Hello,

We sell beginner robotics kits to schools and hobby shops. We want a small radio-controlled battle robot that a child of ten or more can build in an evening and fight on the classroom floor: two driven wheels and a powered lifting fork. We expect to sell 10,000 kits a year.

With the fork down it should fit in 205 x 160 x 140 mm (length, width, height) and weigh no more than 320 g. It should reach 0.7 m/s on a smooth indoor floor. The fork starts at floor level, lifts one edge of a similar robot (100 g at the tips), and swings through at least 110 degrees within 1.5 s. It must not lift its own robot off the floor when driven down.

Children lean on things: allow 50 N from a hand on top, and a 10 N sideways knock at the fork's upper end. We want 30 minutes of play per charge.

It must use the rechargeable block that we already stock: 9 V format (IEC 6LR61), 8.4 V, 600 mAh, 2 A peak, 48.5 mm over its snaps x 26 x 16.5 mm. It is charged in the robot from our 8.4 V, 0.3 A charger, which has a JST RCY two-pin outlet. The robot must be dead while it charges. The 2.4 GHz hand transmitter and the charger are sold separately.

Building may need a screwdriver and a small spanner, but no glue. Broken parts should be replaceable one at a time.

Parts and making should come to about £14 a kit, so that it can sell at £45. We have the usual model-kit workshop, with routers, laser cutters, printers, a small mill and a packing room. Regular suppliers do moulding, sheet metal, turned parts and circuit boards, and importers bring in hobby motors, wheels and hardware.

Please send us a design.

Kind regards

---

**What the fork and wheels must deliver**

The fork is the hard case. Its lower tips sit 114 mm from the pivot, so 100 g asks 0.1 x 9.81 x 0.114 = 0.11 N m with the toe level. The fork's own weight adds about 0.01, making 0.12 N m.

For the wheels, 0.7 m/s on a 66 mm tyre is about 200 rpm. With the robot near 2.7 N and friction of 0.8, each tyre slips at 0.8 x 2.7 / 2 x 0.033 = 0.036 N m. More torque than that is wasted.

**Main choices**

| Choice | Taken | Alternative and why it loses |
|---|---|---|
| Structure | Flat plywood, pressed together | Acrylic: about 85 g of plywood becomes about 150 g, and the robot about 340 g. Moulded parts: a set of tools to pay for out of a £14 kit |
| Fork drive | 256:1 TT gearmotor | 120:1: about 0.075 N m at its steady 0.3 A, against 0.12 needed |
| Fork motor's place | On the top deck | In the bay: board with plugs 14.4 + gearbox 22.5 = 36.9 mm, in a 30 mm gap |
| Front support | Two wedges that skid | Castor: another bought part, and the fork would still need a lower stop |
| Fork's lower stop | Cross tie on the wedges | Toes on the floor: the motor would jack up the robot |

**Packing the bay around the battery**

The battery stands on edge across the robot. With its clip it spans 51 mm, inside motor walls 54.4 mm apart. Each wheel gearbox, 18.8 mm wide, bolts outside a 4 mm wall. That makes 2 x (27.2 + 4 + 18.8) = 100 mm, the deck width. The wheel shafts are single-ended, because an inner end would run into the battery.

The decks are 85 mm long, for the jack, battery and 46 mm square board in a row. The 30 mm gap holds the 26 mm battery, 1 mm of tape, and 3 mm for leads above.

**Three motors of one family**

All three joints use stock gearmotors with the same motor and housing, which serves the price and gives one pattern of mounting holes.

| Joint | Needed, N m | Steady at 0.3 A | Driver's limit, 0.5 A | Free speed |
|---|---|---|---|---|
| Each wheel, 48:1 | 0.036 at slip | 0.03 | 0.05 | 270 rpm |
| Fork, 256:1 | 0.12 | 0.13 | 0.22 | 50 rpm |

The output shafts run in plain bores in the housings. At the limit, the fork's last gear carries 0.22 / 0.00925 = 24 N at its teeth. Whether acetal teeth last at that load must be worked out.

**A fork that cannot spread or over-travel**

Two 4 mm arms press onto the flats of the double-ended shaft, each against a washer on the shaft's shoulder. A tie is tabbed through both arms. At 126 degrees its rear edge lands on the cradle's cap, 13.2 mm behind the pivot, with 0.22 / 0.0132 = 17 N.

A second tie, 64 mm long, is cross-lapped into both toes. At -1 degree its ends lie flat on the wedges, just as the tips reach the floor. It also stops the arms spreading off the shaft. I estimate 5 to 6 MPa of shear in an arm under a side knock on its upper prong, still to be tested.

**Holding the fork motor down**

The gearbox is clamped between two side plates by two M3 screws. Tabs from both plates pass through the top deck, and a key runs through them underneath. With the fork up, its tips stand 126 mm above the deck, and a 10 N knock there pulls one tab with 10 x 126 / 24.8 = 51 N.

A hand's 50 N goes from the cap through the side plates to the deck, 25 N a side. The deck bends over the 17.8 mm to each motor wall: 25 x 17.8 / (24.5 x 2.5² / 6) = 17 MPa, counting only the wood under a side plate, less its slot. Three-ply birch stands about 60 MPa along its face grain but about 10 across it, so the deck's grain must run from side to side; the model doesn't fix that yet.

**One sheet process for fourteen kinds of piece**

At 10,000 kits, laser cutting needs no tools and changes over with a file. It asks for flat outlines, so the plywood pieces join by tabs and cross-laps. Slots are 0.1 mm over the sheet. In each closed slot, and in one of each pair of laps, the gap between small crush ribs is 0.2 mm under it, so fingers can press them home without glue.

| Pieces | Material | Process |
|---|---|---|
| Decks, front and rear panels, cap, key, both ties, washers | Plywood 2.5 mm | Laser cut |
| Motor walls, wedges, rear clips, cradle sides, fork arms | Plywood 4 mm | Laser cut |
| Control board | FR4 | Etched, placed, reflowed |
| Gearmotors | ABS, acetal, steel | Bought |
| Wheels | PA6 hub, natural rubber tyre | Bought |
| Screws and lock nuts | Steel | Bought |
| Battery, jack, connectors, charge lead | Various | Bought |

**Charging as the off switch**

A 3.5 mm switching jack sits in the top deck. Its plug opens the robot's positive lead and joins the battery to the charge lead, so a robot on charge cannot drive. The lead ends in JST RCY.

Each motor driver limits itself to 0.5 A. Three make 1.5 A, and the electronics take it to about 1.53 A, under the battery's 2 A. The supply lead is soldered to the board, so it cannot be mistaken for a motor's plug. Wheel leads pass through openings in the wedges. The fork motor's leads run along the cradle and in through the deck's front notch. No lead crosses a moving joint.

**Building and mending it**

1. Screw the board to the lower deck. Bolt the wheel motors to their walls and press these in.
2. Tape the battery down and plug in the wheel motors.
3. Build the cradle round the fork motor, press it into the top deck and push the key through.
4. Plug in the fork motor and press on the top deck. Fit the jack and join the inline connector through the open rear.
5. Push on the front panel and wedges together.
6. Fit washers, one arm, the upper tie, the other arm, then the toe tie.
7. Press on and screw the wheels. Clip on the rear panel.

Each plywood piece can be replaced alone; a spare board, motor or jack comes with its soldered leads. A worn-out battery is the awkward job: the jack comes out, then a finger through the lower deck peels the battery off its tape.

**Check against the brief**

| Target | Verdict |
|---|---|
| 205 x 160 x 140 mm, fork down | Met: about 182 x 142 x 122, rear panel fitted |
| 320 g | Met: the design estimate is 240 g; adding up the pieces gives about 276 g |
| 0.7 m/s | Free speed is 0.93 m/s; to be tested on the floor |
| Lift 100 g at the tips | Met by calculation: 0.12 N m against 0.13 steady and 0.22 at the driver's limit. The steady margin is thin, so long lifts are to be tested |
| Swing of 110 degrees | Met: 127 |
| Swing within 1.5 s | About 0.9 s loaded, with the last 25 degrees eased to 60 degrees a second; to be tested |
| Does not lift itself | Shown only at nominal sizes: the toe tie stops on the wedges. The tips then clear the floor by under 0.1 mm, less than the sheet may vary. The tolerances must be added up and the toes trimmed to suit; the effect of sheet tolerance is to be tested |
| 50 N hand | To be tested: the top deck holds by calculation if its grain runs across, but the acetal axles see about 25 x 12.4 / 10.4 = 30 MPa. A hand on the fork's upper prongs, the highest point, has yet to be calculated |
| 10 N side knock | To be tested, after working out the arms' shear between plies, where birch stands only 2 to 3 MPa |
| 30 minutes | 600 mAh / 0.93 A = 39 minutes with all motors at 0.3 A; to be tested |
| Stocked battery and charger; dead on charge | Met |
| No glue, simple tools, single spares | Met; the battery is held by tape |
| Built by a child of ten in an evening | Not shown; to be timed with children |
| Your 2.4 GHz transmitter | The board has a receiver; I need the transmitter's protocol from you |
| 10,000 a year | Suited in that no piece of ours needs a mould; the laser time per kit isn't known yet |
| £14 | Not costed, so open until parts and cutting are priced. One cutting process, one motor family and stock wheels serve it |

**Trade-offs I accept**

- It lifts an edge, not a whole opponent: 0.276 x 9.81 x 0.114 = 0.31 N m is beyond the driver's limit.
- The press fits hold only for sheet within 0.1 mm of its thickness. Other batches need their slots reset.
- There are no angle sensors. The controller reckons the fork's position from current and time, and its software is still to be written.
- With the fork up, a hard reversal could rear the robot at an estimated 0.42 g, so the controller must spread it over 0.6 s.
- There are no brakes. Gear friction has to hold the empty fork.

design.py (build123d, millimetres) builds the pieces and their assembly, and ends with product, the parts list, where each made piece names the folder of its shop programs. Its other words: bodies: what moves as one, the first standing still; joins: how the copies of a body hold; joints: a tree, each at 0 in the pose drawn; stops: copies that meet at the end of a range; couples: gears, screws, belts and cables; rolls: how it runs on the floor; cables: drawn only; order: each copy with the way it comes from, and how far; show: about six seconds of the product at work; comes_out: pulls right out; along: threaded on before the wire is fixed; beside: lies by the product; yearly: how many are made in a year; spec: the ratings, loads, sizes and flows of such a product; drives: what moves each axis; tools: tool points with their payload. Part 1 of 2:

FILE: design.py
"""Plywood two-wheeled battle robot with a lifting fork.

x runs to the robot's right, y forward from the rear edge of the decks, z up from the floor.
"""
from math import acos, cos, degrees, radians, sin, tan

from build123d import *


# Plywood. Both thicknesses are as measured: for a batch that differs by over 0.1 they are set anew, and the slots follow
THIN = 2.5                  # birch modelling ply: decks, panels, cap, ties, key, washers
THICK = 4                   # all that stands fore and aft
PLAY = 0.1                  # slots are this much over their sheet
GRIP = 0.2                  # and the gap between their crush ribs this much under it
RIB_R, RIB_PITCH, RIB_AT = 1.5, 6, 2.5      # the ribs; in a lap they stand near its bottom
LEAD_IN = 0.4               # on the corners of tabs
PIERCE_D = 2.9              # the least opening that the laser starts in a thick piece

# TT gearmotor: output axis along x, nose toward +y, peg and terminals toward +x
BOX_W, BOX_H, BOX_R = 18.8, 22.5, 4
BOX_NOSE, BOX_TAIL, BOX_WALL = 11.2, 25.8, 1.3
SOCKET_END, SOCKET_W = 37, 17.2
MOUNT_Y, MOUNT_PITCH, MOUNT_HOLE = 20.6, 17.5, 3.2
PEG_D, PEG_H = 4, 2
HOOK_Y, HOOK_L, HOOK_H = 31.5, 3, 4.5
SHAFT_D, SHAFT_FLATS, SHAFT_END, FLAT_FROM = 5.4, 3.7, 18.5, 10.5
CASE_SCREW_Y, CASE_SCREW_PITCH, CASE_SCREW_SEAT = 23.3, 11.6, 7.4
CAN_D, CAN_W, CAN_L, CAN_WALL = 20, 15, 20, 0.5
CAN_FACE, BRUSH_CAP_L, BRUSH_BOSS_D = 26.5, 5, 10
TAG_X, TAG_Z, TAG_END = 8, 5.7, 53
STRAP_T, STRAP_H = 0.7, 9
MODULE, BACKLASH, PIN_D = 0.5, 0.18, 2                      # gear train
PINION_TEETH, CROWN_TEETH, FIRST_STAGE = 8, 24, (9, 36)
WHEEL_STAGE = (15, 30, 0)                                   # pinion, wheel, profile shift; twice, for 48:1 in all
FORK_STAGE = (8, 37, 0.35)                                  # 256.7:1 in all
PIN_Y = MODULE * sum(FIRST_STAGE) / 2

# Chassis
DECK_W, DECK_L, DECK_GAP = 100, 85, 30
LOWER_Z = 14
FLOOR_Z = LOWER_Z + THIN    # the floor of the bay
TOP_Z = FLOOR_Z + DECK_GAP
DECK_Z = TOP_Z + THIN       # the upper face of the top deck
WALL_X = 29.2               # middle of the motor walls and rear clips
WALL_REAR, WALL_FRONT = 22, 58
WALL_TAB_Y, WALL_TAB = 39.75, 9.5
NOTCH_W, NOTCH_L = 35, 15.5
CLIP_L, CLIP_H, CLIP_LAP = 45, 10, 5
CLIP_TAB, CLIP_TAB_PITCH = 5, 18.5
PANEL_H = DECK_GAP + 2 * THIN
WINDOW_W, WINDOW_H = 24, 11.5
PANEL_AT, PANEL_TURN = (-61.4, -45.5), -18
WEDGE_X, WEDGE_LAP, WEDGE_HOOK, WEDGE_LIP = 28, 10, 19.5, 4.5
WEDGE_SLOPE, WEDGE_CREST = 30, 9
WEDGE_TIP, WEDGE_SOLE = 1.5, 15                 # the wedges are the front skids
WAY_L, WAY_H, TIP_R = 12.5, 13, 0.7             # the motor leads' way; the tips of wedges and toes
FRONT_GAP, FRONT_LAP_Z, FRONT_DIP = 1.5, 30, 14 # front panel
WEDGE_TOP = DECK_Z + WEDGE_LIP
FINGER_W, FINGER_L, FINGER_AT = 14, 22, (-9, 35)    # the slot under the battery, beside its tape

# Wheels
TYRE_D, TYRE_W, TYRE_WALL = 66, 15, 2.3
TREAD_BLOCKS, TREAD_DEPTH, TREAD_STAGGER = 28, 0.7, 2.5
RIM_D, RIM_WALL, RIM_BAND = 53.4, 1.9, 0.7
WEB_Z, WEB_T, WEB_HOLES, WEB_HOLE_D, WEB_HOLE_R = 2.6, 1.8, 8, 9.5, 16.5
COLLAR_WALL, COLLAR_H = 1, 3.5                  # round the web's holes, on the inner side
CAP_D, CAP_Z, HUB_WALL = 16, 6.3, 1.6
CAP_RING_D, CAP_RING_W, CAP_RING_H = 11, 1.2, 0.5
BOSS_D, BOSS_FLOOR = 8.6, 2
SOCKET_GRIP = 0.08          # only centres the hub: the flats drive it and the screw holds it
TRACK = 127
AXLE_Y, AXLE_Z = 31.2, TYRE_D / 2
MOTOR_X = WALL_X + THICK / 2 + BOX_W / 2
SHAFT_SEAT = MOTOR_X + SHAFT_END - TRACK / 2    # where the shaft ends, from the wheel's middle
SOCKET_DEPTH = SHAFT_END - FLAT_FROM - 0.2

# Cradle and fork
PIVOT_Y, PIVOT_H = 82, 11.7
PIVOT_Z = DECK_Z + PIVOT_H
CRADLE_X = (BOX_W + THICK) / 2
CRADLE_REAR, CRADLE_FRONT, CRADLE_BROW, CRADLE_H = 24.5, 69, 64, 22
BROW_H, BROW_R = 23.8, 3
LUG_REAR, LUG_FRONT, LUG_H = 32, 54, 29.5
CRADLE_TAB_Y, CRADLE_TAB = 54, 20
KEY_W, KEY_WEB, KEY_END, KEY_HEAD = 10, 4, 4, 16            # the key through both tabs, under the deck
LID_REAR, LID_FRONT, LID_H = 23.5, 92, 23
LID_TAB_Y, LID_TAB = 44, 10
WASHER_D = 10.5             # between the shaft's shoulder and each arm
FORK_W = 2 * (FLAT_FROM + THIN + THICK)
ARM_DROP, ARM_W, ARM_KNEE = 18, 12.5, (14.5, 9.3)
ARM_HUB_R, ARM_HUB_AT = 7, (-0.5, 1.5)
CROTCH_R = 2                # in the corners where horn and toe branch off
ARM_GRIP = 0.04             # takes the backlash off the flats; the ribs hold the arm on
TIE_ALONG, TIE_FRONT, TIE_TAB = 21.5, 8, 10
TOE_TIE_DOWN, TOE_TIE_W, TOE_TIE_L = 79, 16, 64 # how far down the wedges' ramps the toe tie lands, and its size
INSTEP, HEEL = 5, 9                             # the toe's rear face, above and below its lap
HORN_TIP, TOE_TIP = (81.5, 63), (98, -59)
FORK_RANGE = [-1, 126]      # from the toe tie on the wedges to the fork tie on the cradle's cap

# Electrics
JACK_Y, JACK_BUSH_D, JACK_BUSH_L, JACK_HOLE = 12.5, 6, 4.5, 6.2
JACK_LEFT, JACK_RIGHT, JACK_T, JACK_H = -3.8, 7.5, 7.5, 13.3
JACK_NUT_D, JACK_NUT_H, JACK_COLLAR_D, JACK_COLLAR_H = 8.2, 1.8, 7.2, 0.8
PLUG_PIN_D, PLUG_PIN_L, PLUG_H, PLUG_REACH, PLUG_TURN = 3.5, 14, 8.3, 22.5, 218
CELL_L, CELL_T, CELL_H, SNAP_PITCH, SNAP_L = 46, 16.5, 26, 12.7, 2.5     # IEC 6LR61 block
CELL_END, CELL_Y, CLIP_T = 20, 29.5, 2.5
TAPE_L, TAPE_W, TAPE_T, TAPE_X = 18, 12, 1, 8                            # under one end only, so that it peels
CELL_Z = FLOOR_Z + TAPE_T + CELL_H / 2
VOLTS, CURRENT_LIMIT, MOTOR_RATED = 8.4, 0.5, 0.3                        # each driver's limit and each motor's steady current, A
WHEEL_TORQUE, FORK_TORQUE = 0.1, 0.44                                    # N m for each ampere, after the gearing
INLINE_L, INLINE_T, INLINE_H, INLINE_TILT = 12.5, 6, 7.5, 12
INLINE_AT = (0, 11.5, 25)
BOARD_W, BOARD_L, BOARD_T, BOARD_R, BOARD_Y = 46, 46, 1.6, 2, 61.5
BOARD_HOLE, BOARD_PITCH, SPACER_H = 2.7, (39, 39), 3
BOARD_Z = FLOOR_Z + SPACER_H
XH_PITCH, XH_HOLE, XH_H, XH_PLUG_H = 2.5, 1, 7, 9.8                      # JST XH
SOCKET_ROW, SOCKET_PITCH = -10.5, 14
INLET, INLET_PITCH, INLET_HOLE = (11.5, -18.5), 4.2, 0.85                # the supply lead is soldered in
SOCKETS = {"J2": (-SOCKET_PITCH, SOCKET_ROW), "J3": (SOCKET_PITCH, SOCKET_ROW), "J4": (0, SOCKET_ROW)}
MOTOR_SCREW_L, CRADLE_SCREW_L, BOARD_SCREW_L = 28, 32, 12                # just through their lock nuts
WHEEL_SCREW_D, WHEEL_SCREW_L = 2.2, 9.5
WIRE_D, MOTOR_WIRE_D, LEAD_D = 1.5, 1.2, 2.9

FROM_BASE = (Align.CENTER, Align.CENTER, Align.MIN)
FROM_TOP = (Align.CENTER, Align.CENTER, Align.MAX)


# ---------------------------------------------------------------- sketches

def rounded_outline(*corners):
    """A closed outline through (x, y) or (x, y, radius)."""
    with BuildSketch(mode=Mode.PRIVATE) as outline:
        with BuildLine():
            Polyline(*(c[:2] for c in corners), close=True)
        make_face()
        for x, y, radius in (c for c in corners if len(c) == 3):
            fillet(outline.vertices().sort_by_distance((x, y, 0))[0], radius)
    face = outline.face()
    return face if face.normal_at().Z > 0 else -face


def tab(width, length):
    """A tab that stands on the origin and points along +y, with its lead-in."""
    w = width / 2
    return rounded_outline((-w, 0), (w, 0), (w, length - LEAD_IN), (w - LEAD_IN, length),
                           (LEAD_IN - w, length), (-w, length - LEAD_IN))


def rib_gap(sheet):
    """From centre to centre of two crush ribs that face each other across a sheet."""
    return sheet - GRIP + 2 * RIB_R


def lap(sheet, depth, ribbed=False):
    """A cross-lap slot for a sheet, from its mouth at the origin along +y. One of two mating laps is ribbed."""
    w = (sheet + PLAY) / 2
    with BuildSketch(mode=Mode.PRIVATE) as opening:
        add(rounded_outline((-w - LEAD_IN, 0), (w + LEAD_IN, 0), (w, LEAD_IN), (w, depth), (-w, depth), (-w, LEAD_IN)))
        if ribbed:
            with Locations((0, depth - RIB_AT)), GridLocations(rib_gap(sheet), 0, 2, 1):
                Circle(RIB_R, mode=Mode.SUBTRACT)
    return opening.face()


def slot(sheet, length):
    """A ribbed slot along x for a tab of that sheet."""
    pairs = max(2, round(length / RIB_PITCH))
    with BuildSketch(mode=Mode.PRIVATE) as opening:
        Rectangle(length, sheet + PLAY)
        with GridLocations(length / pairs, rib_gap(sheet), pairs, 2):
            Circle(RIB_R, mode=Mode.SUBTRACT)
        if sheet < PIERCE_D:
            Circle(PIERCE_D / 2)    # it swells in the middle for the beam to pierce
    return opening.face()


def flatted(grip=0.0):
    """The section of the TT shaft, with its flats toward +x and -x."""
    with BuildSketch(mode=Mode.PRIVATE) as section:
        Circle((SHAFT_D - grip) / 2)
        Rectangle(SHAFT_FLATS - grip, 2 * SHAFT_D, mode=Mode.INTERSECT)
    return section.face()


def can_section(diameter, width):
    """A round section with two flats, as on a 130 motor."""
    with BuildSketch(mode=Mode.PRIVATE) as section:
        Circle(diameter / 2)
        Rectangle(width, diameter, mode=Mode.INTERSECT)
    return section.face()


def gear_section(teeth, turn=0.0, shift=0.0):
    """Involute teeth, 20 degrees, with the first tooth at the angle turn."""
    pitch = MODULE * teeth / 2
    base, root, tip = pitch * cos(radians(20)), pitch + (shift - 1.25) * MODULE, pitch + min(shift + 0.85, 1) * MODULE
    thinning = BACKLASH - 2 * shift * MODULE * tan(radians(20))

    def half_tooth(r):
        involute = lambda a: degrees(tan(a) - a)
        return 90 / teeth - degrees(thinning / 2 / pitch) + involute(radians(20)) - involute(acos(min(base / r, 1)))

    corners = []
    for k in range(teeth):
        for side, radii in ((-1, (root, pitch, tip)), (1, (tip, pitch, root))):
            for r in radii:
                angle = radians(turn + 360 * k / teeth + side * half_tooth(r))
                corners.append((r * cos(angle), r * sin(angle)))
    return rounded_outline(*corners)


def along(start, length, angle):
    """The point at a length and an angle from start."""
    return start[0] + length * cos(radians(angle)), start[1] + length * sin(radians(angle))


def turned(point, angle):
    """The point, turned about the origin."""
    return along(along((0, 0), point[0], angle), point[1], angle + 90)


def across_motor(y):
    """The plane across a gearmotor, y behind its output axis, facing the tail."""
    return Plane.XZ.offset(y)


ARM_ELBOW = along(ARM_KNEE, ARM_W, -90 - ARM_DROP)
TIE_AT = along(along(ARM_KNEE, ARM_W / 2, -90 - ARM_DROP), TIE_ALONG, -ARM_DROP)
# With the fork raised, the tie's rear edge lies on the cradle's cap
TIE_RAISED = along(turned(TIE_AT, FORK_RANGE[1]), THIN / 2, FORK_RANGE[1] - ARM_DROP + 90)
TIE_REAR = (TIE_RAISED[1] - (LID_H + THIN - PIVOT_H)) / sin(radians(FORK_RANGE[1] - ARM_DROP))
# With the fork lowered, the toe tie lies flat on the wedges' ramps; TOE_TIE_AT is the middle of its rear edge
ON_RAMP = along((DECK_L - WEDGE_CREST - PIVOT_Y, WEDGE_TOP - PIVOT_Z), TOE_TIE_DOWN, -WEDGE_SLOPE)
TOE_TIE_AT = turned(along(ON_RAMP, THIN / 2, 90 - WEDGE_SLOPE), -FORK_RANGE[0])
TOE_TIE_DROP = WEDGE_SLOPE + FORK_RANGE[0]


# ---------------------------------------------------------------- plywood

def deck_outline():
    """What both decks share: laps for the clips and wedges, slots for the motor walls."""
    with BuildSketch(mode=Mode.PRIVATE) as outline:
        Rectangle(DECK_W, DECK_L, align=(Align.CENTER, Align.MIN))
        with Locations((-WALL_X, 0), (WALL_X, 0)):
            add(lap(THICK, CLIP_LAP), mode=Mode.SUBTRACT)
        with Locations((-WEDGE_X, DECK_L), (WEDGE_X, DECK_L)):
            add(lap(THICK, WEDGE_LAP), rotation=180, mode=Mode.SUBTRACT)
        with Locations((-WALL_X, WALL_TAB_Y), (WALL_X, WALL_TAB_Y)):
            add(slot(THICK, WALL_TAB), rotation=90, mode=Mode.SUBTRACT)
    return outline.face()


def make_lower_deck():
    with BuildPart() as deck:
        with BuildSketch():
            add(deck_outline())
            with Locations((0, BOARD_Y)), GridLocations(*BOARD_PITCH, 2, 2):    # board screws
                Circle(BOARD_HOLE / 2, mode=Mode.SUBTRACT)
            with Locations(FINGER_AT):                                          # a finger pushes the battery out
                SlotOverall(FINGER_L, FINGER_W, rotation=90, mode=Mode.SUBTRACT)
        extrude(amount=THIN)
    return deck.part


def make_top_deck():
    with BuildPart() as deck:
        with BuildSketch():
            add(deck_outline())
            with Locations((0, DECK_L)):
                Rectangle(NOTCH_W, 2 * NOTCH_L, mode=Mode.SUBTRACT)
            with Locations((-CRADLE_X, CRADLE_TAB_Y), (CRADLE_X, CRADLE_TAB_Y)):
                add(slot(THICK, CRADLE_TAB), rotation=90, mode=Mode.SUBTRACT)
            with Locations((0, JACK_Y)):                                        # M6 bush of a 3.5 mm panel jack
                Circle(JACK_HOLE / 2, mode=Mode.SUBTRACT)
        extrude(amount=THIN)
    return deck.part


def make_motor_wall():
    """Origin on the wheel axle. The TT gearmotor's peg and two M3 holes locate it."""
    low, high = FLOOR_Z - AXLE_Z, TOP_Z - AXLE_Z
    with BuildPart() as wall:
        with BuildSketch():
            with Locations((WALL_REAR - AXLE_Y, low)):
                Rectangle(WALL_FRONT - WALL_REAR, DECK_GAP, align=Align.MIN)
            with Locations((WALL_TAB_Y - AXLE_Y, high)):
                add(tab(WALL_TAB, THIN))
            with Locations((WALL_TAB_Y - AXLE_Y, low)):
                add(tab(WALL_TAB, THIN), rotation=180)
            with Locations((MOUNT_Y, 0)), GridLocations(0, MOUNT_PITCH, 1, 2):
                Circle(MOUNT_HOLE / 2, mode=Mode.SUBTRACT)
            with Locations((PIN_Y, 0)):
                Circle(PEG_D / 2 + 0.15, mode=Mode.SUBTRACT)
        extrude(amount=THICK)
    return wall.part


def make_front_wedge():
    """Origin on the floor under the decks' front edge. Ramp, skid, front clip and the fork's lower stop in one."""
    top, bottom = WEDGE_TOP, LOWER_Z - WEDGE_LIP
    nose = (top - WEDGE_TIP) / tan(radians(WEDGE_SLOPE)) - WEDGE_CREST
    with BuildPart() as wedge:
        with BuildSketch():
            add(rounded_outline((-WEDGE_HOOK, top), (-WEDGE_HOOK, bottom), (5, bottom, 20),
                                (nose - WEDGE_SOLE, 0, 20), (nose, 0, TIP_R), (nose, WEDGE_TIP, TIP_R), (-WEDGE_CREST, top)))
            with Locations((-WEDGE_HOOK, LOWER_Z + THIN / 2), (-WEDGE_HOOK, TOP_Z + THIN / 2)):
                add(lap(THIN, WEDGE_HOOK - WEDGE_LAP, ribbed=True), rotation=-90, mode=Mode.SUBTRACT)
            with Locations((FRONT_GAP + THIN / 2, top)):                        # front panel's lap
                add(lap(THIN, top - FRONT_LAP_Z, ribbed=True), rotation=180, mode=Mode.SUBTRACT)
            with Locations((-WEDGE_HOOK, AXLE_Z)):                              # open, so that it slides past the leads
                RectangleRounded(2 * WAY_L, WAY_H, 3, mode=Mode.SUBTRACT)
        extrude(amount=THICK)
    return wedge.part


def make_front_panel():
    """Origin in the middle of its lower edge. It guards the motors."""
    height = TOP_Z - LOWER_Z
    with BuildPart() as panel:
        with BuildSketch():
            Rectangle(DECK_W, height, align=(Align.CENTER, Align.MIN))
            with Locations((0, height)):
                RectangleRounded(NOTCH_W, 2 * FRONT_DIP, 3, mode=Mode.SUBTRACT)
            with Locations((-WEDGE_X, 0), (WEDGE_X, 0)):
                add(lap(THICK, FRONT_LAP_Z - LOWER_Z), mode=Mode.SUBTRACT)
        extrude(amount=THIN)
    return panel.part


def make_rear_panel():
    with BuildPart() as panel:
        with BuildSketch():
            Rectangle(DECK_W, PANEL_H)
            Rectangle(WINDOW_W, WINDOW_H, mode=Mode.SUBTRACT)
            with GridLocations(2 * WALL_X, CLIP_TAB_PITCH, 2, 2):
                add(slot(THICK, CLIP_TAB), rotation=90, mode=Mode.SUBTRACT)
        extrude(amount=THIN)
    return panel.part


def make_rear_clip():
    """Origin in the middle of the edge that lies on the panel."""
    with BuildPart() as clip:
        with BuildSketch():
            Rectangle(CLIP_L, CLIP_H, align=(Align.CENTER, Align.MIN))
            with GridLocations(CLIP_TAB_PITCH, 0, 2, 1):
                add(tab(CLIP_TAB, THIN), rotation=180)
            with Locations((0, CLIP_H)), GridLocations(DECK_GAP + THIN, 0, 2, 1):
                add(lap(THIN, CLIP_H - CLIP_LAP, ribbed=True), rotation=180, mode=Mode.SUBTRACT)
        extrude(amount=THICK)
    return clip.part


def make_cradle_side():
    """Origin on the top deck, at its rear edge. The window clears the motor's strap and leads."""
    with BuildPart() as side:
        with BuildSketch():
            add(rounded_outline((CRADLE_REAR, 0), (CRADLE_FRONT, 0), (CRADLE_BROW, BROW_H, BROW_R), (LUG_FRONT, BROW_H),
                                (LUG_FRONT, LUG_H), (LUG_REAR, LUG_H), (LUG_REAR, CRADLE_H), (CRADLE_REAR, CRADLE_H)))
            with Locations((CRADLE_TAB_Y, 0)):
                add(tab(CRADLE_TAB, 2 * THIN + KEY_WEB), rotation=180)
            with Locations((CRADLE_TAB_Y, -1.5 * THIN)):                        # for the key
                add(slot(THIN, KEY_W), mode=Mode.SUBTRACT)
            with Locations((LID_TAB_Y, LID_H + THIN / 2)):
                add(slot(THIN, LID_TAB), mode=Mode.SUBTRACT)
            with Locations((CRADLE_REAR + 5, CRADLE_H / 2)):
                Rectangle(5.5, 17, align=(Align.MIN, Align.CENTER), mode=Mode.SUBTRACT)
                Rectangle(23.5, 12.5, align=(Align.MIN, Align.CENTER), mode=Mode.SUBTRACT)
            with Locations((PIVOT_Y - MOUNT_Y, PIVOT_H)), GridLocations(0, MOUNT_PITCH, 1, 2):   # TT mounting holes
                Circle(MOUNT_HOLE / 2, mode=Mode.SUBTRACT)
        extrude(amount=THICK)
    return side.part


def make_cradle_cap():
    """Origin in the middle, between its tabs."""
    with BuildPart() as cap:
        with BuildSketch():
            with Locations((0, LID_REAR - LID_TAB_Y)):
                Rectangle(BOX_W, LID_FRONT - LID_REAR, align=(Align.CENTER, Align.MIN))
            with PolarLocations(BOX_W / 2, 2):
                add(tab(LID_TAB, THICK), rotation=-90)
        extrude(amount=THIN)
    return cap.part


def make_cradle_key():
    """Origin on its head's shoulder. It passes through both sides' tabs and holds the cradle down on the deck."""
    with BuildPart() as key:
        with BuildSketch():
            Rectangle(KEY_END, KEY_HEAD, align=(Align.MIN, Align.CENTER))
            add(tab(KEY_W, BOX_W + 2 * THICK + KEY_END), rotation=90)
        extrude(amount=THIN)
    return key.part


def make_fork_arm():
    """Origin on the pivot: hub, dog-leg arm, upper horn and lower lifting toe."""
    hub_x, hub_y = ARM_HUB_AT
    toe_x, toe_y = TOE_TIP
    with BuildPart() as arm:
        with BuildSketch():
            add(rounded_outline(
                (hub_x, hub_y - ARM_HUB_R), along(ARM_ELBOW, 3, -ARM_DROP), (*along(ARM_ELBOW, 48.5, -ARM_DROP), CROTCH_R),
                along(TOE_TIE_AT, INSTEP, 90 - TOE_TIE_DROP), (*along(TOE_TIE_AT, -HEEL, 90 - TOE_TIE_DROP), 3),  # heel
                (72, -56.5, 25), (toe_x, toe_y, TIP_R), (toe_x + 0.5, toe_y + 2.5, TIP_R), (86.5, -49, 15),     # toe
                (72, -22, 40), (67.5, -9.5, CROTCH_R), (95, 7.5, 28), (96, 36, 55), (HORN_TIP[0] + 4, HORN_TIP[1] - 0.5),
                HORN_TIP, (84.5, 14.5, 28), (*along(ARM_KNEE, 42, -ARM_DROP), CROTCH_R), ARM_KNEE, (hub_x, hub_y + ARM_HUB_R)))
            with Locations(ARM_HUB_AT):
                Circle(ARM_HUB_R)
            add(flatted(ARM_GRIP), mode=Mode.SUBTRACT)                          # TT shaft, 5.4 with flats of 3.7
            with GridLocations(rib_gap(SHAFT_FLATS), 0, 2, 1):                  # a crush rib on each flat
                Circle(RIB_R)
            with Locations(TIE_AT):
                add(slot(THIN, TIE_TAB), rotation=-ARM_DROP, mode=Mode.SUBTRACT)
            with Locations(TOE_TIE_AT):                                         # the toe tie's lap
                add(lap(THIN, TOE_TIE_W / 2, ribbed=True), rotation=-90 - TOE_TIE_DROP, mode=Mode.SUBTRACT)
        extrude(amount=THICK)
    return arm.part


def make_fork_tie():
    """Origin between its tabs. Its rear edge is the fork's upper stop, across the cap's whole width."""
    span = FORK_W - 2 * THICK
    with BuildPart() as tie:
        with BuildSketch():
            with Locations((0, -TIE_REAR)):
                Rectangle(span, TIE_REAR + TIE_FRONT, align=(Align.CENTER, Align.MIN))
            with PolarLocations(span / 2, 2):
                add(tab(TIE_TAB, THICK), rotation=-90)
        extrude(amount=THIN)
    return tie.part


def make_toe_tie():
    """Origin in the middle of its rear edge. Its laps lock both arms on the shaft, and its ends are the fork's lower stop."""
    with BuildPart() as tie:
        with BuildSketch() as outline:
            Rectangle(TOE_TIE_L, TOE_TIE_W, align=(Align.CENTER, Align.MIN))
            fillet(outline.vertices(), 2)
            with Locations((0, TOE_TIE_W)), GridLocations(FORK_W - THICK, 0, 2, 1):
                add(lap(THICK, TOE_TIE_W / 2), rotation=180, mode=Mode.SUBTRACT)
        extrude(amount=THIN)
    return tie.part


def make_fork_washer():
    """It sits on the shoulder where the shaft's flats end, and the arm is pressed up to it."""
    with BuildPart() as washer:
        with BuildSketch():
            Circle(WASHER_D / 2)
            add(flatted(-PLAY), mode=Mode.SUBTRACT)                             # TT shaft, 5.4 with flats of 3.7
        extrude(amount=THIN)
    return washer.part


# ---------------------------------------------------------------- wheels (bought; axis z, +z outward)

def make_wheel_hub():
    rim, half = RIM_D / 2, TYRE_W / 2
    web_in, web_out = WEB_Z - WEB_T / 2, WEB_Z + WEB_T / 2
    band, inner = half - TYRE_WALL, RIM_D / 2 - RIM_WALL
    cap, boss, end = CAP_D / 2, BOSS_D / 2, SHAFT_SEAT - SOCKET_DEPTH
    draft = 0.12
    with BuildPart() as hub:
        with BuildSketch(Plane.XZ):
            add(rounded_outline(
                (0, end), (boss - 0.4, end), (boss - 0.15, end + 0.3), (boss + 0.1, CAP_Z - HUB_WALL, 0.4),
                (cap - HUB_WALL - draft, CAP_Z - HUB_WALL, 0.4), (cap - HUB_WALL, web_in, 1),
                (inner - draft, web_in, 0.5), (inner, 0.8 - half), (inner + 0.6, 0.6 - half), (inner + 0.7, -half),
                (rim, -half), (rim + 0.03, -band), (rim + RIM_BAND - draft, 0.6 - band),     # the band keeps the tyre on
                (rim + RIM_BAND, 0), (rim + RIM_BAND - draft, band - 0.6), (rim + 0.03, band), (rim, half),
                (inner + 0.7, half), (inner + 0.6, half - 0.6), (inner, half - 0.8), (inner - draft, web_out, 0.5),
                (cap + draft, web_out, 0.8), (cap, CAP_Z, 1.2), (0, CAP_Z)))
        revolve(axis=Axis.Z)
        with Locations((0, 0, web_in)), PolarLocations(WEB_HOLE_R, WEB_HOLES):
            Cylinder(WEB_HOLE_D / 2 + COLLAR_WALL, COLLAR_H, align=FROM_TOP)
            Cylinder(WEB_HOLE_D / 2, TYRE_W, mode=Mode.SUBTRACT)
        with BuildSketch(Plane.XY.offset(CAP_Z)):
            Circle(CAP_RING_D / 2)
            Circle(CAP_RING_D / 2 - CAP_RING_W, mode=Mode.SUBTRACT)
        extrude(amount=CAP_RING_H)
        with BuildPart(mode=Mode.PRIVATE) as gusset:
            for z, length, width in ((WEB_Z, 6, 1.1), (-3.5, 0.8, 0.9)):
                with BuildSketch(Plane.XY.offset(z)), Locations((inner + 0.5, 0)):
                    Rectangle(length + 0.5, width, align=(Align.MAX, Align.CENTER))
            loft()
        with PolarLocations(0, WEB_HOLES, 180 / WEB_HOLES):
            add(gusset.part)
        with BuildSketch(Plane.XY.offset(end)):                                 # TT shaft, 5.4 with flats of 3.7
            add(flatted(SOCKET_GRIP), rotation=90)
        extrude(amount=SOCKET_DEPTH, mode=Mode.SUBTRACT)
        chamfer(hub.faces().sort_by(Axis.Z)[0].inner_wires()[0].edges(), LEAD_IN)
        with Locations((0, 0, SHAFT_SEAT + BOSS_FLOOR)):                        # well for the screw
            Cone(2.55, 2.75, CAP_Z - SHAFT_SEAT - BOSS_FLOOR, align=FROM_BASE, mode=Mode.SUBTRACT)
            Cylinder(WHEEL_SCREW_D / 2 + 0.15, BOSS_FLOOR, align=FROM_TOP, mode=Mode.SUBTRACT)
    return hub.part


def make_tyre():
    crown, bead, half = TYRE_D / 2, RIM_D / 2 + 0.03, TYRE_W / 2
    room, rib = half - TYRE_WALL, crown - 0.1
    groove = crown - TREAD_DEPTH
    side = [(groove, 0.5), (crown, 0.6), (rib, 2.5), (groove - 0.1, 2.6), (groove - 0.1, 3.2), (rib - 0.05, 3.3),
            (crown - 0.6, half, 1.2), (bead, half), (bead, room + 0.05),
            (crown - TYRE_WALL - 0.3, room, 1.5)]                               # hollow
    with BuildPart() as tyre:
        with BuildSketch(Plane.XZ):
            add(rounded_outline(*side, *((r, -z, *radius) for r, z, *radius in reversed(side))))
        revolve(axis=Axis.Z)
        with BuildPart(mode=Mode.PRIVATE) as cuts:                              # one cross groove and one block's pocket
            for turn, start, width in ((0, 1.6, 1.2), (180 / TREAD_BLOCKS, 4.6, 2.8)):
                with BuildSketch(Plane.XZ.rotated((0, 0, turn))):
                    floor = lambda z: groove + 0.3 - 0.19 * z
                    add(rounded_outline((floor(start), start), (crown + 1, start), (crown + 1, half + 0.5), (floor(half + 0.5), half + 0.5)))
                extrude(amount=width / 2, both=True)
        for face in (Rot(0, 0, 0), Rot(180, 0, TREAD_STAGGER)):
            with Locations(face), PolarLocations(0, TREAD_BLOCKS):
                add(cuts.part, mode=Mode.SUBTRACT)
    return tyre.part


# ---------------------------------------------------------------- TT gearmotor (bought)

def make_gearbox_half(side):
    """One yellow half; the one on +x has the peg and the screws' heads."""
    inside = BOX_W / 2 - BOX_WALL
    with BuildPart() as half:
        with BuildSketch(Plane.YZ):
            add(rounded_outline((-BOX_TAIL, -BOX_H / 2), (BOX_NOSE, -BOX_H / 2, BOX_R), (BOX_NOSE, BOX_H / 2, BOX_R), (-BOX_TAIL, BOX_H / 2)))
        extrude(amount=side * BOX_W / 2)
        fillet(half.faces().sort_by(Axis.X)[-(side > 0)].edges().filter_by(lambda e: e.center().Y > 1 - BOX_TAIL), 0.9)
        with BuildSketch(across_motor(BOX_TAIL)):
            add(can_section(BOX_H - 0.3, SOCKET_W))
            with Locations((-side * BOX_W / 2, 0)):
                Rectangle(BOX_W, BOX_H, mode=Mode.SUBTRACT)
        extrude(amount=SOCKET_END - BOX_TAIL)
        with BuildSketch(Plane.YZ), Locations((BOX_NOSE + 2, 0)):               # nose lug
            RectangleRounded(6, 5, 0.8)
            with Locations((0.5, 0)):
                Circle(1.3, mode=Mode.SUBTRACT)
        extrude(amount=side * 1.4)
        with Locations((side * (SOCKET_W / 2 + 1), -HOOK_Y, 0)):                # hook for the strap
            Box(2, HOOK_L, HOOK_H)
        with BuildSketch(Plane.YZ):                                             # gear room
            with Locations((0.7 - CAN_FACE + BOX_WALL, 0)):
                RectangleRounded(CAN_FACE + BOX_NOSE - 2 * BOX_WALL - 0.7, BOX_H - 2 * BOX_WALL, BOX_R - BOX_WALL, align=(Align.MIN, Align.CENTER))
            with Locations((-MOUNT_Y, 0)), GridLocations(0, MOUNT_PITCH, 1, 2):
                Circle(2.5, mode=Mode.SUBTRACT)
            with Locations((-CASE_SCREW_Y, 0)), GridLocations(0, CASE_SCREW_PITCH, 1, 2):
                Circle(2.5, mode=Mode.SUBTRACT)
        extrude(amount=side * inside, mode=Mode.SUBTRACT)
        with BuildSketch(across_motor(CAN_FACE)):
            add(can_section(CAN_D, CAN_W))
        extrude(amount=CAN_L, mode=Mode.SUBTRACT)
        with Locations(across_motor(CAN_FACE)):
            Cylinder(3.05, 5, mode=Mode.SUBTRACT)
        with BuildSketch(Plane.YZ):                                             # plain bearing and mounting holes
            Circle(SHAFT_D / 2 + 0.05)
            with Locations((-MOUNT_Y, 0)), GridLocations(0, MOUNT_PITCH, 1, 2):
                Circle(MOUNT_HOLE / 2)
        extrude(amount=side * BOX_W, mode=Mode.SUBTRACT)
        with BuildSketch(Plane.YZ):
            with Locations((-PIN_Y, 0)):
                Circle(PIN_D / 2)
            with Locations((-CASE_SCREW_Y, 0)), GridLocations(0, CASE_SCREW_PITCH, 1, 2):
                Circle(1)
        extrude(amount=side * (inside + 0.8), mode=Mode.SUBTRACT)
        if side > 0:
            with Locations(Plane.YZ.offset(BOX_W / 2)), Locations((-PIN_Y, 0)):
                Cylinder(PEG_D / 2, PEG_H, align=FROM_BASE)
            with Locations(Plane.YZ.offset(CASE_SCREW_SEAT)), Locations((-CASE_SCREW_Y, 0)), GridLocations(0, CASE_SCREW_PITCH, 1, 2):
                Cylinder(1.9, 3, align=FROM_BASE, mode=Mode.SUBTRACT)
    return half.part


def make_gear_pin():
    with BuildPart() as pin:
        with Locations(Plane.YZ):
            Cylinder(PIN_D / 2, BOX_W - 2 * BOX_WALL + 1.6)
    return pin.part


def gear_on_x(steps, bore):
    """Gear wheels and plain hubs (section, from, to) in a row along x."""
    with BuildPart(mode=Mode.PRIVATE) as gear:
        for section, start, end in steps:
            with BuildSketch(Plane.YZ.offset(start)):
                Circle(section / 2) if isinstance(section, (int, float)) else add(section)
            extrude(amount=end - start)
        if bore:
            with Locations(Plane.YZ):
                Cylinder(bore / 2, BOX_W, mode=Mode.SUBTRACT)
    return gear.part


def facing_pin(teeth, shift=0.0):
    """A wheel on the output axis, with a gap toward the gear pin."""
    return gear_section(teeth, 180 + 180 / teeth, shift)


def make_crown_gear():
    pitch, face = MODULE * CROWN_TEETH / 2, -2.7
    blank = gear_on_x([(4, -7.9, -4.2), (2 * pitch + 2, -4.2, face), (gear_section(FIRST_STAGE[0]), face, 1.1)], PIN_D + 0.08)
    with BuildPart() as crown:
        add(blank)
        with BuildSketch(Plane.XZ.offset(pitch - 0.3)):
            add(rounded_outline((face, -0.38), (face + 1.05, -0.1), (face + 1.05, 0.1), (face, 0.38)))
        tooth = extrude(amount=1.2, mode=Mode.PRIVATE)
        with Locations(*(Rot(360 * k / CROWN_TEETH, 0, 0) for k in range(CROWN_TEETH))):
            add(tooth)
    return crown.part


def make_second_gear(stage):
    """It idles on the output spindle."""
    small, _, shift = stage
    return gear_on_x([(facing_pin(FIRST_STAGE[1]), -1.3, 1), (facing_pin(small, shift), 1, 4.3)], PIN_D + 0.08)


def make_third_gear(stage):
    small, large, shift = stage
    return gear_on_x([(3.4, 1.3, 2.6), (gear_section(large, shift=-shift), 2.6, 4.2), (gear_section(small, shift=shift), 4.2, 7.9)], PIN_D + 0.08)


def make_output_shaft(stage, both_ends):
    """Output gear, steel spindle and flatted ends. A wheel's shaft has one end, with a pilot hole."""
    _, large, shift = stage
    steps = [(flatted(), -SHAFT_END, -FLAT_FROM), (SHAFT_D, -FLAT_FROM, -7.9), (7, -7.9, -5), (SHAFT_D, -5, -1.5),
             (PIN_D, -1.5, 4.4), (facing_pin(large, -shift), 4.4, 7.9)]
    steps += [(SHAFT_D, 7.9, FLAT_FROM), (flatted(), FLAT_FROM, SHAFT_END)] if both_ends else [(SHAFT_D, 7.9, BOX_W / 2 - 0.3)]
    blank = gear_on_x(steps, 0)
    with BuildPart() as shaft:
        add(blank)
        chamfer(shaft.edges().filter_by(lambda e: abs(e.center().X) > SHAFT_END - 0.01), 0.3)
        if not both_ends:
            with Locations(Plane.YZ.offset(-SHAFT_END)):
                Cylinder(0.85, WHEEL_SCREW_L, align=FROM_BASE, mode=Mode.SUBTRACT)
    return shaft.part


def make_motor_can():
    """Drawn steel can with its front bush and two magnets."""
    with BuildPart() as can:
        with BuildSketch(across_motor(CAN_FACE)):
            add(can_section(CAN_D, CAN_W))
        extrude(amount=CAN_L)
        with BuildSketch(across_motor(CAN_FACE + CAN_WALL)):
            add(can_section(CAN_D - 2 * CAN_WALL, CAN_W - 2 * CAN_WALL))
        extrude(amount=CAN_L, mode=Mode.SUBTRACT)
        with BuildSketch(across_motor(CAN_FACE + 3)):
            add(can_section(CAN_D - CAN_WALL, CAN_W - CAN_WALL))
            Circle(6.7, mode=Mode.SUBTRACT)
            Rectangle(CAN_D, 6, mode=Mode.SUBTRACT)
        extrude(amount=12)
        with BuildSketch(across_motor(CAN_FACE + CAN_L)), GridLocations(0, CAN_D - 2 * CAN_WALL - 0.4, 1, 2):    # tabs that hold the brush cap
            Rectangle(2.4, CAN_WALL + 0.1)
        extrude(amount=2)
        with Locations(across_motor(CAN_FACE)):
            Cylinder(3, 1.6, align=FROM_TOP)
            Cylinder(PIN_D / 2 + 0.03, 5, mode=Mode.SUBTRACT)
    return can.part


def make_brush_cap():
    start = CAN_FACE + CAN_L
    with BuildPart() as cap:
        with BuildSketch(across_motor(start)):
            add(can_section(CAN_D, CAN_W))
        extrude(amount=BRUSH_CAP_L)
        with Locations(across_motor(start + BRUSH_CAP_L)):
            Cylinder(BRUSH_BOSS_D / 2, 2, align=FROM_BASE)
        fillet(cap.edges().sort_by(Axis.Y)[0], 0.6)
        with BuildSketch(across_motor(start)), GridLocations(0, CAN_D, 1, 2):   # channels for the can's tabs
            Rectangle(3, 2)
        extrude(amount=BRUSH_CAP_L, mode=Mode.SUBTRACT)
        with BuildSketch(across_motor(start)):                                  # room with two brushes
            add(can_section(CAN_D - 3, CAN_W - 3))
            with GridLocations(0, 4.4, 1, 2):
                Rectangle(CAN_W, 0.3, mode=Mode.SUBTRACT)
        extrude(amount=BRUSH_CAP_L - 1.2, mode=Mode.SUBTRACT)
        with Locations(across_motor(start)):
            Cylinder(PIN_D / 2 + 0.03, 20, mode=Mode.SUBTRACT)
    return cap.part


def make_motor_tag():
    """A solder tag; origin at its free end."""
    with BuildPart() as tag:
        Box(2 * TAG_X - CAN_W, 5, 1.6, align=(Align.CENTER, Align.MIN, Align.CENTER))
    return tag.part


def make_motor_rotor():
    """Shaft, three wound poles and commutator."""
    with BuildPart() as rotor:
        with Locations(across_motor(CAN_FACE - 10)):
            Cylinder(PIN_D / 2, 38, align=FROM_BASE)
        with BuildSketch(across_motor(CAN_FACE + 5)):
            Circle(6.3)
            with PolarLocations(5.2, 3):
                Rectangle(4, 1.6, mode=Mode.SUBTRACT)
        extrude(amount=8)
        with BuildSketch(across_motor(CAN_FACE + 2.5)), PolarLocations(3, 3, 60):
            RectangleRounded(4.2, 4.6, 1)
        extrude(amount=13)
        with Locations(across_motor(CAN_FACE + 17)):
            Cylinder(2, 6.5, align=FROM_BASE)
    return rotor.part


def make_motor_pinion():
    with BuildPart() as pinion:
        with BuildSketch(across_motor(CAN_FACE - 10)):
            add(gear_section(PINION_TEETH, 180 / PINION_TEETH))
            Circle(PIN_D / 2, mode=Mode.SUBTRACT)
        extrude(amount=4.5)
    return pinion.part


def make_motor_strap():
    back = CAN_FACE + CAN_L + BRUSH_CAP_L
    with BuildPart() as strap:
        with BuildSketch(across_motor(back)):
            add(can_section(CAN_D - 3, SOCKET_W - 2))
            Rectangle(SOCKET_W + 2 * STRAP_T, STRAP_H)
            Circle(BRUSH_BOSS_D / 2 + 0.3, mode=Mode.SUBTRACT)
        extrude(amount=STRAP_T)
        with BuildSketch(across_motor(back)), GridLocations(SOCKET_W + STRAP_T, 0, 2, 1):
            Rectangle(STRAP_T, STRAP_H)
        extrude(amount=HOOK_Y - HOOK_L - 1 - back)
        with Locations((0, -HOOK_Y, 0)):
            Box(BOX_W + 1, HOOK_L, HOOK_H + 0.4, mode=Mode.SUBTRACT)
    return strap.part


# ---------------------------------------------------------------- fasteners (bought)

def make_pan_screw(d, length, head_d, head_h, point=0.4):
    with BuildPart() as screw:
        with BuildSketch(Plane.XZ):
            tip = max(d / 2 - point, 0.2)
            add(rounded_outline((0, -length), (tip, -length), (d / 2, point - length), (d / 2, 0), (head_d / 2, 0),
                                (head_d / 2, head_h, 0.55 * head_h), (0, head_h)))
        revolve(axis=Axis.Z)
        with Locations((0, 0, head_h)), PolarLocations(0, 2, 0, 180):
            Box(0.55 * head_d, 0.12 * head_d, 1.2 * head_h, mode=Mode.SUBTRACT)
    return screw.part


def make_lock_nut(d, flats, hexagon, height):
    """Hexagon, and the collar that holds the nylon insert."""
    with BuildPart() as nut:
        with BuildSketch():
            RegularPolygon(flats / 2, 6, major_radius=False, rotation=30)
        extrude(amount=hexagon)
        Cylinder(flats / 2 - 0.15, height, align=FROM_BASE)
        fillet(nut.edges().sort_by(Axis.Z)[-1], 0.4)
        Hole(d / 2)
    return nut.part


def make_spacer():
    with BuildPart() as spacer:
        Cylinder(2.5, SPACER_H, align=FROM_BASE)
        Hole(BOARD_HOLE / 2)
    return spacer.part


# ---------------------------------------------------------------- electrics

def make_control_board():
    """Receiver and three motor drivers."""
    with BuildPart() as board:
        with BuildSketch():
            RectangleRounded(BOARD_W, BOARD_L, BOARD_R)
            with GridLocations(*BOARD_PITCH, 2, 2):
                Circle(BOARD_HOLE / 2, mode=Mode.SUBTRACT)
            with Locations(*SOCKETS.values()), GridLocations(XH_PITCH, 0, 2, 1):
                Circle(XH_HOLE / 2, mode=Mode.SUBTRACT)
            with Locations(INLET), GridLocations(INLET_PITCH, 0, 2, 1):
                Circle(INLET_HOLE / 2, mode=Mode.SUBTRACT)
        extrude(amount=BOARD_T)
    return board.part


def make_board_socket():
    """JST B2B-XH-A; origin between its pins, on the board."""
    with BuildPart() as socket:
        with Locations((0, -0.5, 0)):
            Box(7.4, 5.75, XH_H, align=FROM_BASE)
        with Locations((0, -0.5, 2)):
            Box(5.8, 4.2, XH_H, align=FROM_BASE, mode=Mode.SUBTRACT)
        with Locations((0, 2, 3)):                                              # keyway
            Box(3, 2, XH_H, align=FROM_BASE, mode=Mode.SUBTRACT)
        with GridLocations(XH_PITCH, 0, 2, 1):
            Box(0.64, 0.64, 3.2, align=FROM_TOP)
    return socket.part


def make_board_plug():
    """JST XHP-2, as it sits in its socket."""
    with BuildPart() as plug:
        with Locations((0, -0.5, 2)):
            Box(5.84, 4.24, XH_PLUG_H - 2, align=FROM_BASE)
        chamfer(plug.edges().group_by(Axis.Z)[0], 0.3)
        with Locations((0, 1.8, 3.2)):                                          # key
            Box(2.8, 1, XH_PLUG_H - 3.2, align=FROM_BASE)
        with Locations((0, -0.5, XH_PLUG_H)):
            Box(7.3, 4.24, 0.9, align=FROM_TOP)
    return plug.part


def make_battery():
    """Origin in the middle of its terminal face."""
    with BuildPart() as cell:
        Box(CELL_L, CELL_T, CELL_H, align=(Align.MAX, Align.CENTER, Align.CENTER))
        fillet(cell.edges().filter_by(Axis.X), 2.5)
        fillet(cell.faces().sort_by(Axis.X)[0].edges(), 1)
        with Locations(Plane.YZ):
            for z, d in ((SNAP_PITCH / 2, 5.7), (-SNAP_PITCH / 2, 8)):
                with Locations((0, z)):
                    Cylinder(d / 2, SNAP_L, align=FROM_BASE)
    return cell.part


def make_battery_clip():
    with BuildPart() as clip:
        with BuildSketch(Plane.YZ.offset(0.5)):
            SlotOverall(CELL_H - 1, 13, rotation=90)
        extrude(amount=SNAP_L + CLIP_T - 0.5)
        with Locations(Plane.YZ):
            for z, d in ((SNAP_PITCH / 2, 5.7), (-SNAP_PITCH / 2, 8)):
                with Locations((0, z)):
                    Cylinder(d / 2 - 0.02, SNAP_L, align=FROM_BASE, mode=Mode.SUBTRACT)
    return clip.part


def make_battery_tape():
    with BuildPart() as tape:
        Box(TAPE_L, TAPE_W, TAPE_T, align=FROM_BASE)
    return tape.part


def make_jack():
    """Origin under the deck, on the plug's axis."""
    with BuildPart() as jack:
        with Locations((JACK_LEFT, 0, 0)):
            Box(JACK_RIGHT - JACK_LEFT, JACK_T, JACK_H, align=(Align.MIN, Align.CENTER, Align.MAX))
        with BuildSketch(Plane.XZ.offset(JACK_T / 2)):                          # windows over its contacts
            with Locations((1.8, -7.5)), GridLocations(6.5, 6, 2, 2):
                Circle(1)
            with Locations((1.8, -6)):
                Rectangle(2, 4.5)
        extrude(amount=-0.6, mode=Mode.SUBTRACT)
        with BuildSketch(Plane.XZ.offset(JACK_T / 2)), Locations(((JACK_LEFT + JACK_RIGHT) / 2, -JACK_H / 2)):     # its cover's seam
            Rectangle(JACK_RIGHT - JACK_LEFT - 1, JACK_H - 1)
            Rectangle(JACK_RIGHT - JACK_LEFT - 1.6, JACK_H - 1.6, mode=Mode.SUBTRACT)
        extrude(amount=-0.3, mode=Mode.SUBTRACT)
        Cylinder(JACK_COLLAR_D / 2, JACK_COLLAR_H, align=FROM_TOP, mode=Mode.SUBTRACT)
        Cylinder(PLUG_PIN_D / 2 + 0.03, PLUG_PIN_L - JACK_BUSH_L + 0.5, align=FROM_TOP, mode=Mode.SUBTRACT)
    return jack.part


def make_jack_bush():
    with BuildPart() as bush:
        Cylinder(JACK_BUSH_D / 2, JACK_BUSH_L, align=FROM_BASE)
        Cylinder(JACK_COLLAR_D / 2, JACK_COLLAR_H, align=FROM_TOP)
        Hole(PLUG_PIN_D / 2 + 0.03)
    return bush.part


def make_jack_nut():
    with BuildPart() as nut:
        with BuildSketch():
            Circle(JACK_NUT_D / 2)
            Circle(JACK_BUSH_D / 2, mode=Mode.SUBTRACT)
            with PolarLocations(JACK_NUT_D / 2, 28):                            # knurl
                Rectangle(0.4, 0.4, rotation=45, mode=Mode.SUBTRACT)
        extrude(amount=JACK_NUT_H)
        with Locations((0, 0, JACK_NUT_H)):
            Box(JACK_NUT_D, 0.9, 1, rotation=(0, 0, 60), mode=Mode.SUBTRACT)
    return nut.part


def make_jack_tail(points, d):
    """A lead in its heat-shrink sleeve, from one of the jack's three terminals."""
    with BuildPart() as tail:
        with BuildLine() as path:
            Spline(*points, tangents=[(1, 0, 0), (Vector(points[-1]) - Vector(points[-2])).normalized()], tangent_scalars=(1, 1))
        with BuildSketch(Plane(points[0], z_dir=(1, 0, 0))):
            Circle(d / 2)
        sweep(path=path.line)
    return tail.part


def make_inline_half(latch):
    """One housing of the JST SM pair; origin on the face where they meet, leads toward +x."""
    with BuildPart() as half:
        Box(INLINE_L, INLINE_T, INLINE_H, align=(Align.MIN, Align.CENTER, Align.CENTER))
        with Locations((INLINE_L - 0.5, 0, 0)):
            Box(1, INLINE_T + 1, INLINE_H + 1)
        if latch:
            with Locations((2, 0, 0)):
                Box(9, INLINE_T + 1.2, INLINE_H + 1.2, align=(Align.MIN, Align.CENTER, Align.CENTER))
            with BuildSketch(Plane.XZ):
                add(rounded_outline((0, -3.5), (5, -3.5), (6, -4.8), (9.5, -5.2), (9.3, -6.2), (5, -5.8), (0, -4.8)))
            extrude(amount=2, both=True)
            with Locations((8, 0, -6)), GridLocations(0.9, 0, 3, 1):            # thumb ribs on the latch
                Box(0.4, 4, 0.9)
    return half.part


def make_charge_plug():
    """Right-angle overmoulding; origin on the jack's bush, cable toward +x."""
    grip, elbow = 10.5, 4.1
    with BuildPart() as plug:
        Cone(3.1, 3.6, PLUG_H, align=FROM_BASE)
        with Locations((0, 0, PLUG_H)):
            Sphere(elbow, rotation=(0, 30, 100))
        with Locations(Pos(0, 0, PLUG_H) * Rot(0, 90, 0)):
            Cone(elbow - 0.1, 3.1, grip, align=FROM_BASE)
            Cylinder(2, PLUG_REACH, align=FROM_BASE)
            for k in range(5):                                                  # strain relief
                with Locations((0, 0, grip + 1 + 2.5 * k)):
                    Cylinder(3.2 - 0.18 * k, 1.5, align=FROM_BASE)
        with Locations((6.2, 0, PLUG_H)), GridLocations(1.1, 8, 7, 2):          # finger ribs
            Box(0.5, 2.4, 5, mode=Mode.SUBTRACT)
    return plug.part


def make_plug_pin():
    with BuildPart() as pin:
        Cylinder(PLUG_PIN_D / 2, PLUG_PIN_L, align=FROM_TOP)
        chamfer(pin.edges().sort_by(Axis.Z)[0], 0.9)
    return pin.part


def make_charge_connector():
    """Red JST RCY housing; origin where its leads enter, nose toward +x."""
    with BuildPart() as housing:
        Box(13.8, 3, 5, align=(Align.MIN, Align.CENTER, Align.CENTER))
        chamfer(housing.faces().sort_by(Axis.X)[-1].edges(), 0.5)
        Box(4.5, 3.8, 6, align=(Align.MIN, Align.CENTER, Align.CENTER))
        Box(0.6, 4.2, 6.6, align=(Align.MIN, Align.CENTER, Align.CENTER))       # grip flange
        with Locations((4.5, 0, 0)), GridLocations(0, 3, 1, 2):                 # grooves between the two ways
            Box(9.3, 1, 0.5, align=(Align.MIN, Align.CENTER, Align.CENTER), mode=Mode.SUBTRACT)
        with Locations((10, 1.5, 1.25), (10, 1.5, -1.25)):                      # windows for the contacts' barbs
            Box(2.5, 1.2, 1.2, mode=Mode.SUBTRACT)
    return housing.part


# ---------------------------------------------------------------- places

def upright(x, y=0.0, z=0.0):
    """A thick piece that stands fore and aft, with its middle at x."""
    return Pos(x - THICK / 2, y, z) * Plane.YZ.location

SIDES = (-1, 1)
GEARMOTORS = {"left wheel": Pos(-MOTOR_X, AXLE_Y, AXLE_Z) * Rot(180, 0, 0),
              "right wheel": Pos(MOTOR_X, AXLE_Y, AXLE_Z) * Rot(0, 0, 180),
              "fork": Pos(0, PIVOT_Y, PIVOT_Z)}
MOTORS = list(GEARMOTORS.values())
WHEEL_MOTORS, FORK_MOTOR = MOTORS[:2], MOTORS[2]
ON_PIN = Pos(0, -PIN_Y, 0)
WHEELS = [Pos(s * TRACK / 2, AXLE_Y, AXLE_Z) * Rot(0, s * 90, 0) for s in SIDES]
# The mounting screws' places, under their heads
MOTOR_BOLTS = [Pos(s * (MOTOR_X + BOX_W / 2), AXLE_Y + MOUNT_Y, AXLE_Z + k * MOUNT_PITCH / 2) * Rot(0, s * 90, 0) for s in SIDES for k in SIDES]
CRADLE_BOLTS = [Pos(BOX_W / 2 + THICK, PIVOT_Y - MOUNT_Y, PIVOT_Z + k * MOUNT_PITCH / 2) * Rot(0, 90, 0) for k in SIDES]
NUTS = [bolt * Pos(0, 0, -BOX_W - plates * THICK) * Rot(180, 0, 0) for bolts, plates in ((MOTOR_BOLTS, 1), (CRADLE_BOLTS, 2)) for bolt in bolts]
POSTS = [Pos(s * BOARD_PITCH[0] / 2, BOARD_Y + k * BOARD_PITCH[1] / 2) for s in SIDES for k in SIDES]
BOARD = Pos(0, BOARD_Y, BOARD_Z)
ON_BOARD = {ref: BOARD * Pos(x, y, BOARD_T) for ref, (x, y) in SOCKETS.items()}
CELL = Pos(CELL_END, CELL_Y, CELL_Z)
JACK = Pos(0, JACK_Y, TOP_Z)
PLUG = JACK * Pos(0, 0, JACK_BUSH_L) * Rot(0, 0, PLUG_TURN)
CONNECTOR = Pos(-95, -38, 54) * Rot(0, 0, 187)
INLINE = Pos(*INLINE_AT) * Rot(0, -INLINE_TILT, 0)
PANEL = Pos(*PANEL_AT) * Rot(0, 0, PANEL_TURN)
# The jack's sleeved tails, from its terminals
PLUS_TAIL = [(JACK_RIGHT, 0, -11.8), (14, -0.5, -13.4), (21.4, -1.5, -16.7), (28.7, -2.5, -20.6), (33, -2.5, -20.8), (36.3, -2.5, -20.4)]
MINUS_TAIL = [(JACK_RIGHT, 0, -4.5), (21, -0.5, -4.8), (33.8, -1.5, -5.3), (42.2, -2.5, -7.2), (47.5, -3.5, -10.5)]
LOAD_TAIL = [(JACK_RIGHT, 1.5, -8.2), (11, 3, -9.5), (9, 4.5, -14.8), (0, 4.7, -17.5), (-9, 4.7, -18.5), (-19, 4.5, -17.6)]

if __name__ == "__main__":
    wall, wedge, clip, cradle_side, arm = make_motor_wall(), make_front_wedge(), make_rear_clip(), make_cradle_side(), make_fork_arm()
    washer, hub, tyre = make_fork_washer(), make_wheel_hub(), make_tyre()
    box_half, box_lid, gear_pin, crown = make_gearbox_half(-1), make_gearbox_half(1), make_gear_pin(), make_crown_gear()
    second, third, wheel_shaft = make_second_gear(WHEEL_STAGE), make_third_gear(WHEEL_STAGE), make_output_shaft(WHEEL_STAGE, False)
    can, brush_cap, tag, rotor, pinion, strap = make_motor_can(), make_brush_cap(), make_motor_tag(), make_motor_rotor(), make_motor_pinion(), make_motor_strap()
    case_screw, wheel_screw = make_pan_screw(2, 14, 3.6, 1.5), make_pan_screw(WHEEL_SCREW_D, WHEEL_SCREW_L, 4.2, 1.8, 1.7)
    motor_screw, cradle_screw, nut = make_pan_screw(3, MOTOR_SCREW_L, 5.6, 2.4), make_pan_screw(3, CRADLE_SCREW_L, 5.6, 2.4), make_lock_nut(3, 5.5, 2.4, 4)
    board_screw, board_nut, spacer = make_pan_screw(2.5, BOARD_SCREW_L, 5, 2.1), make_lock_nut(2.5, 5, 2, 2.75), make_spacer()
    socket, board_plug = make_board_socket(), make_board_plug()

    assembly = Compound(children=[
        Pos(0, 0, LOWER_Z) * make_lower_deck(),  # Lower deck-1
        Pos(0, 0, TOP_Z) * make_top_deck(),  # Top deck-1
        *[upright(s * WALL_X, AXLE_Y, AXLE_Z) * wall for s in SIDES],  # Motor wall
        *[upright(s * WEDGE_X, DECK_L) * wedge for s in SIDES],  # Front wedge
        Pos(0, DECK_L + FRONT_GAP + THIN, LOWER_Z) * Rot(90, 0, 0) * make_front_panel(),  # Front panel-1
        PANEL * make_rear_panel(),  # Rear panel-1
        *[PANEL * upright(s * WALL_X, 0, THIN) * clip for s in SIDES],  # Rear clip
        *[upright(s * CRADLE_X, 0, DECK_Z) * cradle_side for s in SIDES],  # Cradle side
        Pos(0, LID_TAB_Y, DECK_Z + LID_H) * make_cradle_cap(),  # Cradle cap-1
        Pos(BOX_W / 2 + THICK, CRADLE_TAB_Y, TOP_Z - THIN) * make_cradle_key(),  # Cradle key-1
        *[FORK_MOTOR * Pos(x, 0, 0) * Rot(0, 90, 0) * Rot(0, 0, 90) * washer for x in (-FLAT_FROM - THIN, FLAT_FROM)],  # Fork washer
        *[upright(s * (FORK_W - THICK) / 2, PIVOT_Y, PIVOT_Z) * arm for s in SIDES],  # Fork arm
        FORK_MOTOR * Pos(0, *TIE_AT) * Rot(-ARM_DROP, 0, 0) * Pos(0, 0, -THIN / 2) * make_fork_tie(),  # Fork tie-1
        FORK_MOTOR * Pos(0, *TOE_TIE_AT) * Rot(-TOE_TIE_DROP, 0, 0) * Pos(0, 0, -THIN / 2) * make_toe_tie(),  # Toe tie-1
        *[wheel * hub for wheel in WHEELS],  # Wheel hub
        *[wheel * tyre for wheel in WHEELS],  # Tyre
        *[wheel * Pos(0, 0, SHAFT_SEAT + BOSS_FLOOR) * wheel_screw for wheel in WHEELS],  # Wheel screw
        *[motor * box_half for motor in MOTORS],  # Gearbox half
        *[motor * box_lid for motor in MOTORS],  # Gearbox lid
        *[motor * Pos(CASE_SCREW_SEAT, -CASE_SCREW_Y, s * CASE_SCREW_PITCH / 2) * Rot(0, 90, 0) * case_screw for motor in MOTORS for s in SIDES],  # Gearbox screw
        *[motor * ON_PIN * gear_pin for motor in MOTORS],  # Gear pin
        *[motor * ON_PIN * crown for motor in MOTORS],  # Crown gear
        *[motor * second for motor in WHEEL_MOTORS],  # Second gear
        *[motor * ON_PIN * third for motor in WHEEL_MOTORS],  # Third gear
        *[motor * wheel_shaft for motor in WHEEL_MOTORS],  # Wheel shaft
        FORK_MOTOR * make_second_gear(FORK_STAGE),  # Fork second gear-1
        FORK_MOTOR * ON_PIN * make_third_gear(FORK_STAGE),  # Fork third gear-1
        FORK_MOTOR * make_output_shaft(FORK_STAGE, True),  # Fork shaft-1
        *[motor * can for motor in MOTORS],  # Motor can
        *[motor * brush_cap for motor in MOTORS],  # Motor brush cap
        *[motor * Pos(TAG_X, -TAG_END, s * TAG_Z) * tag for motor in MOTORS for s in SIDES],  # Motor terminal
        *[motor * rotor for motor in MOTORS],  # Motor rotor
        *[motor * pinion for motor in MOTORS],  # Motor pinion
        *[motor * strap for motor in MOTORS],  # Motor strap
        *[place * motor_screw for place in MOTOR_BOLTS],  # Motor screw
        *[place * cradle_screw for place in CRADLE_BOLTS],  # Cradle screw
        *[place * nut for place in NUTS],  # Motor nut
        BOARD * make_control_board(),  # Control board-1
        *[post * Pos(0, 0, LOWER_Z) * Rot(180, 0, 0) * board_screw for post in POSTS],  # Board screw
        *[post * Pos(0, 0, FLOOR_Z) * spacer for post in POSTS],  # Board spacer
        *[post * Pos(0, 0, BOARD_Z + BOARD_T) * board_nut for post in POSTS],  # Board nut
        *[place * socket for place in ON_BOARD.values()],  # Board socket
        *[place * board_plug for place in ON_BOARD.values()],  # Board plug
        Pos(TAPE_X, CELL_Y, FLOOR_Z) * make_battery_tape(),  # Battery tape-1
        CELL * make_battery(),  # Battery-1
        CELL * make_battery_clip(),  # Battery clip-1
        JACK * make_jack(),  # Switch jack-1
        JACK * make_jack_bush(),  # Jack bush-1
        JACK * Pos(0, 0, THIN) * make_jack_nut(),  # Jack nut-1
        JACK * make_jack_tail(PLUS_TAIL, 2.4),  # Jack plus terminal-1
        JACK * make_jack_tail(MINUS_TAIL, 2.4),  # Jack minus terminal-1
        JACK * make_jack_tail(LOAD_TAIL, 3),  # Jack load terminal-1
        INLINE * make_inline_half(False),  # Inline socket-1
        INLINE * Rot(0, 0, 180) * make_inline_half(True),  # Inline plug-1
        PLUG * make_charge_plug(),  # Charge plug-1
        PLUG * make_plug_pin(),  # Charge plug pin-1
        CONNECTOR * make_charge_connector(),  # Charge connector-1
    ])


# ---------------------------------------------------------------- the product

def at(place, *point):
    """A point of a placed piece, in the robot's frame."""
    return [round(v, 2) for v in (place * Pos(*point)).position]
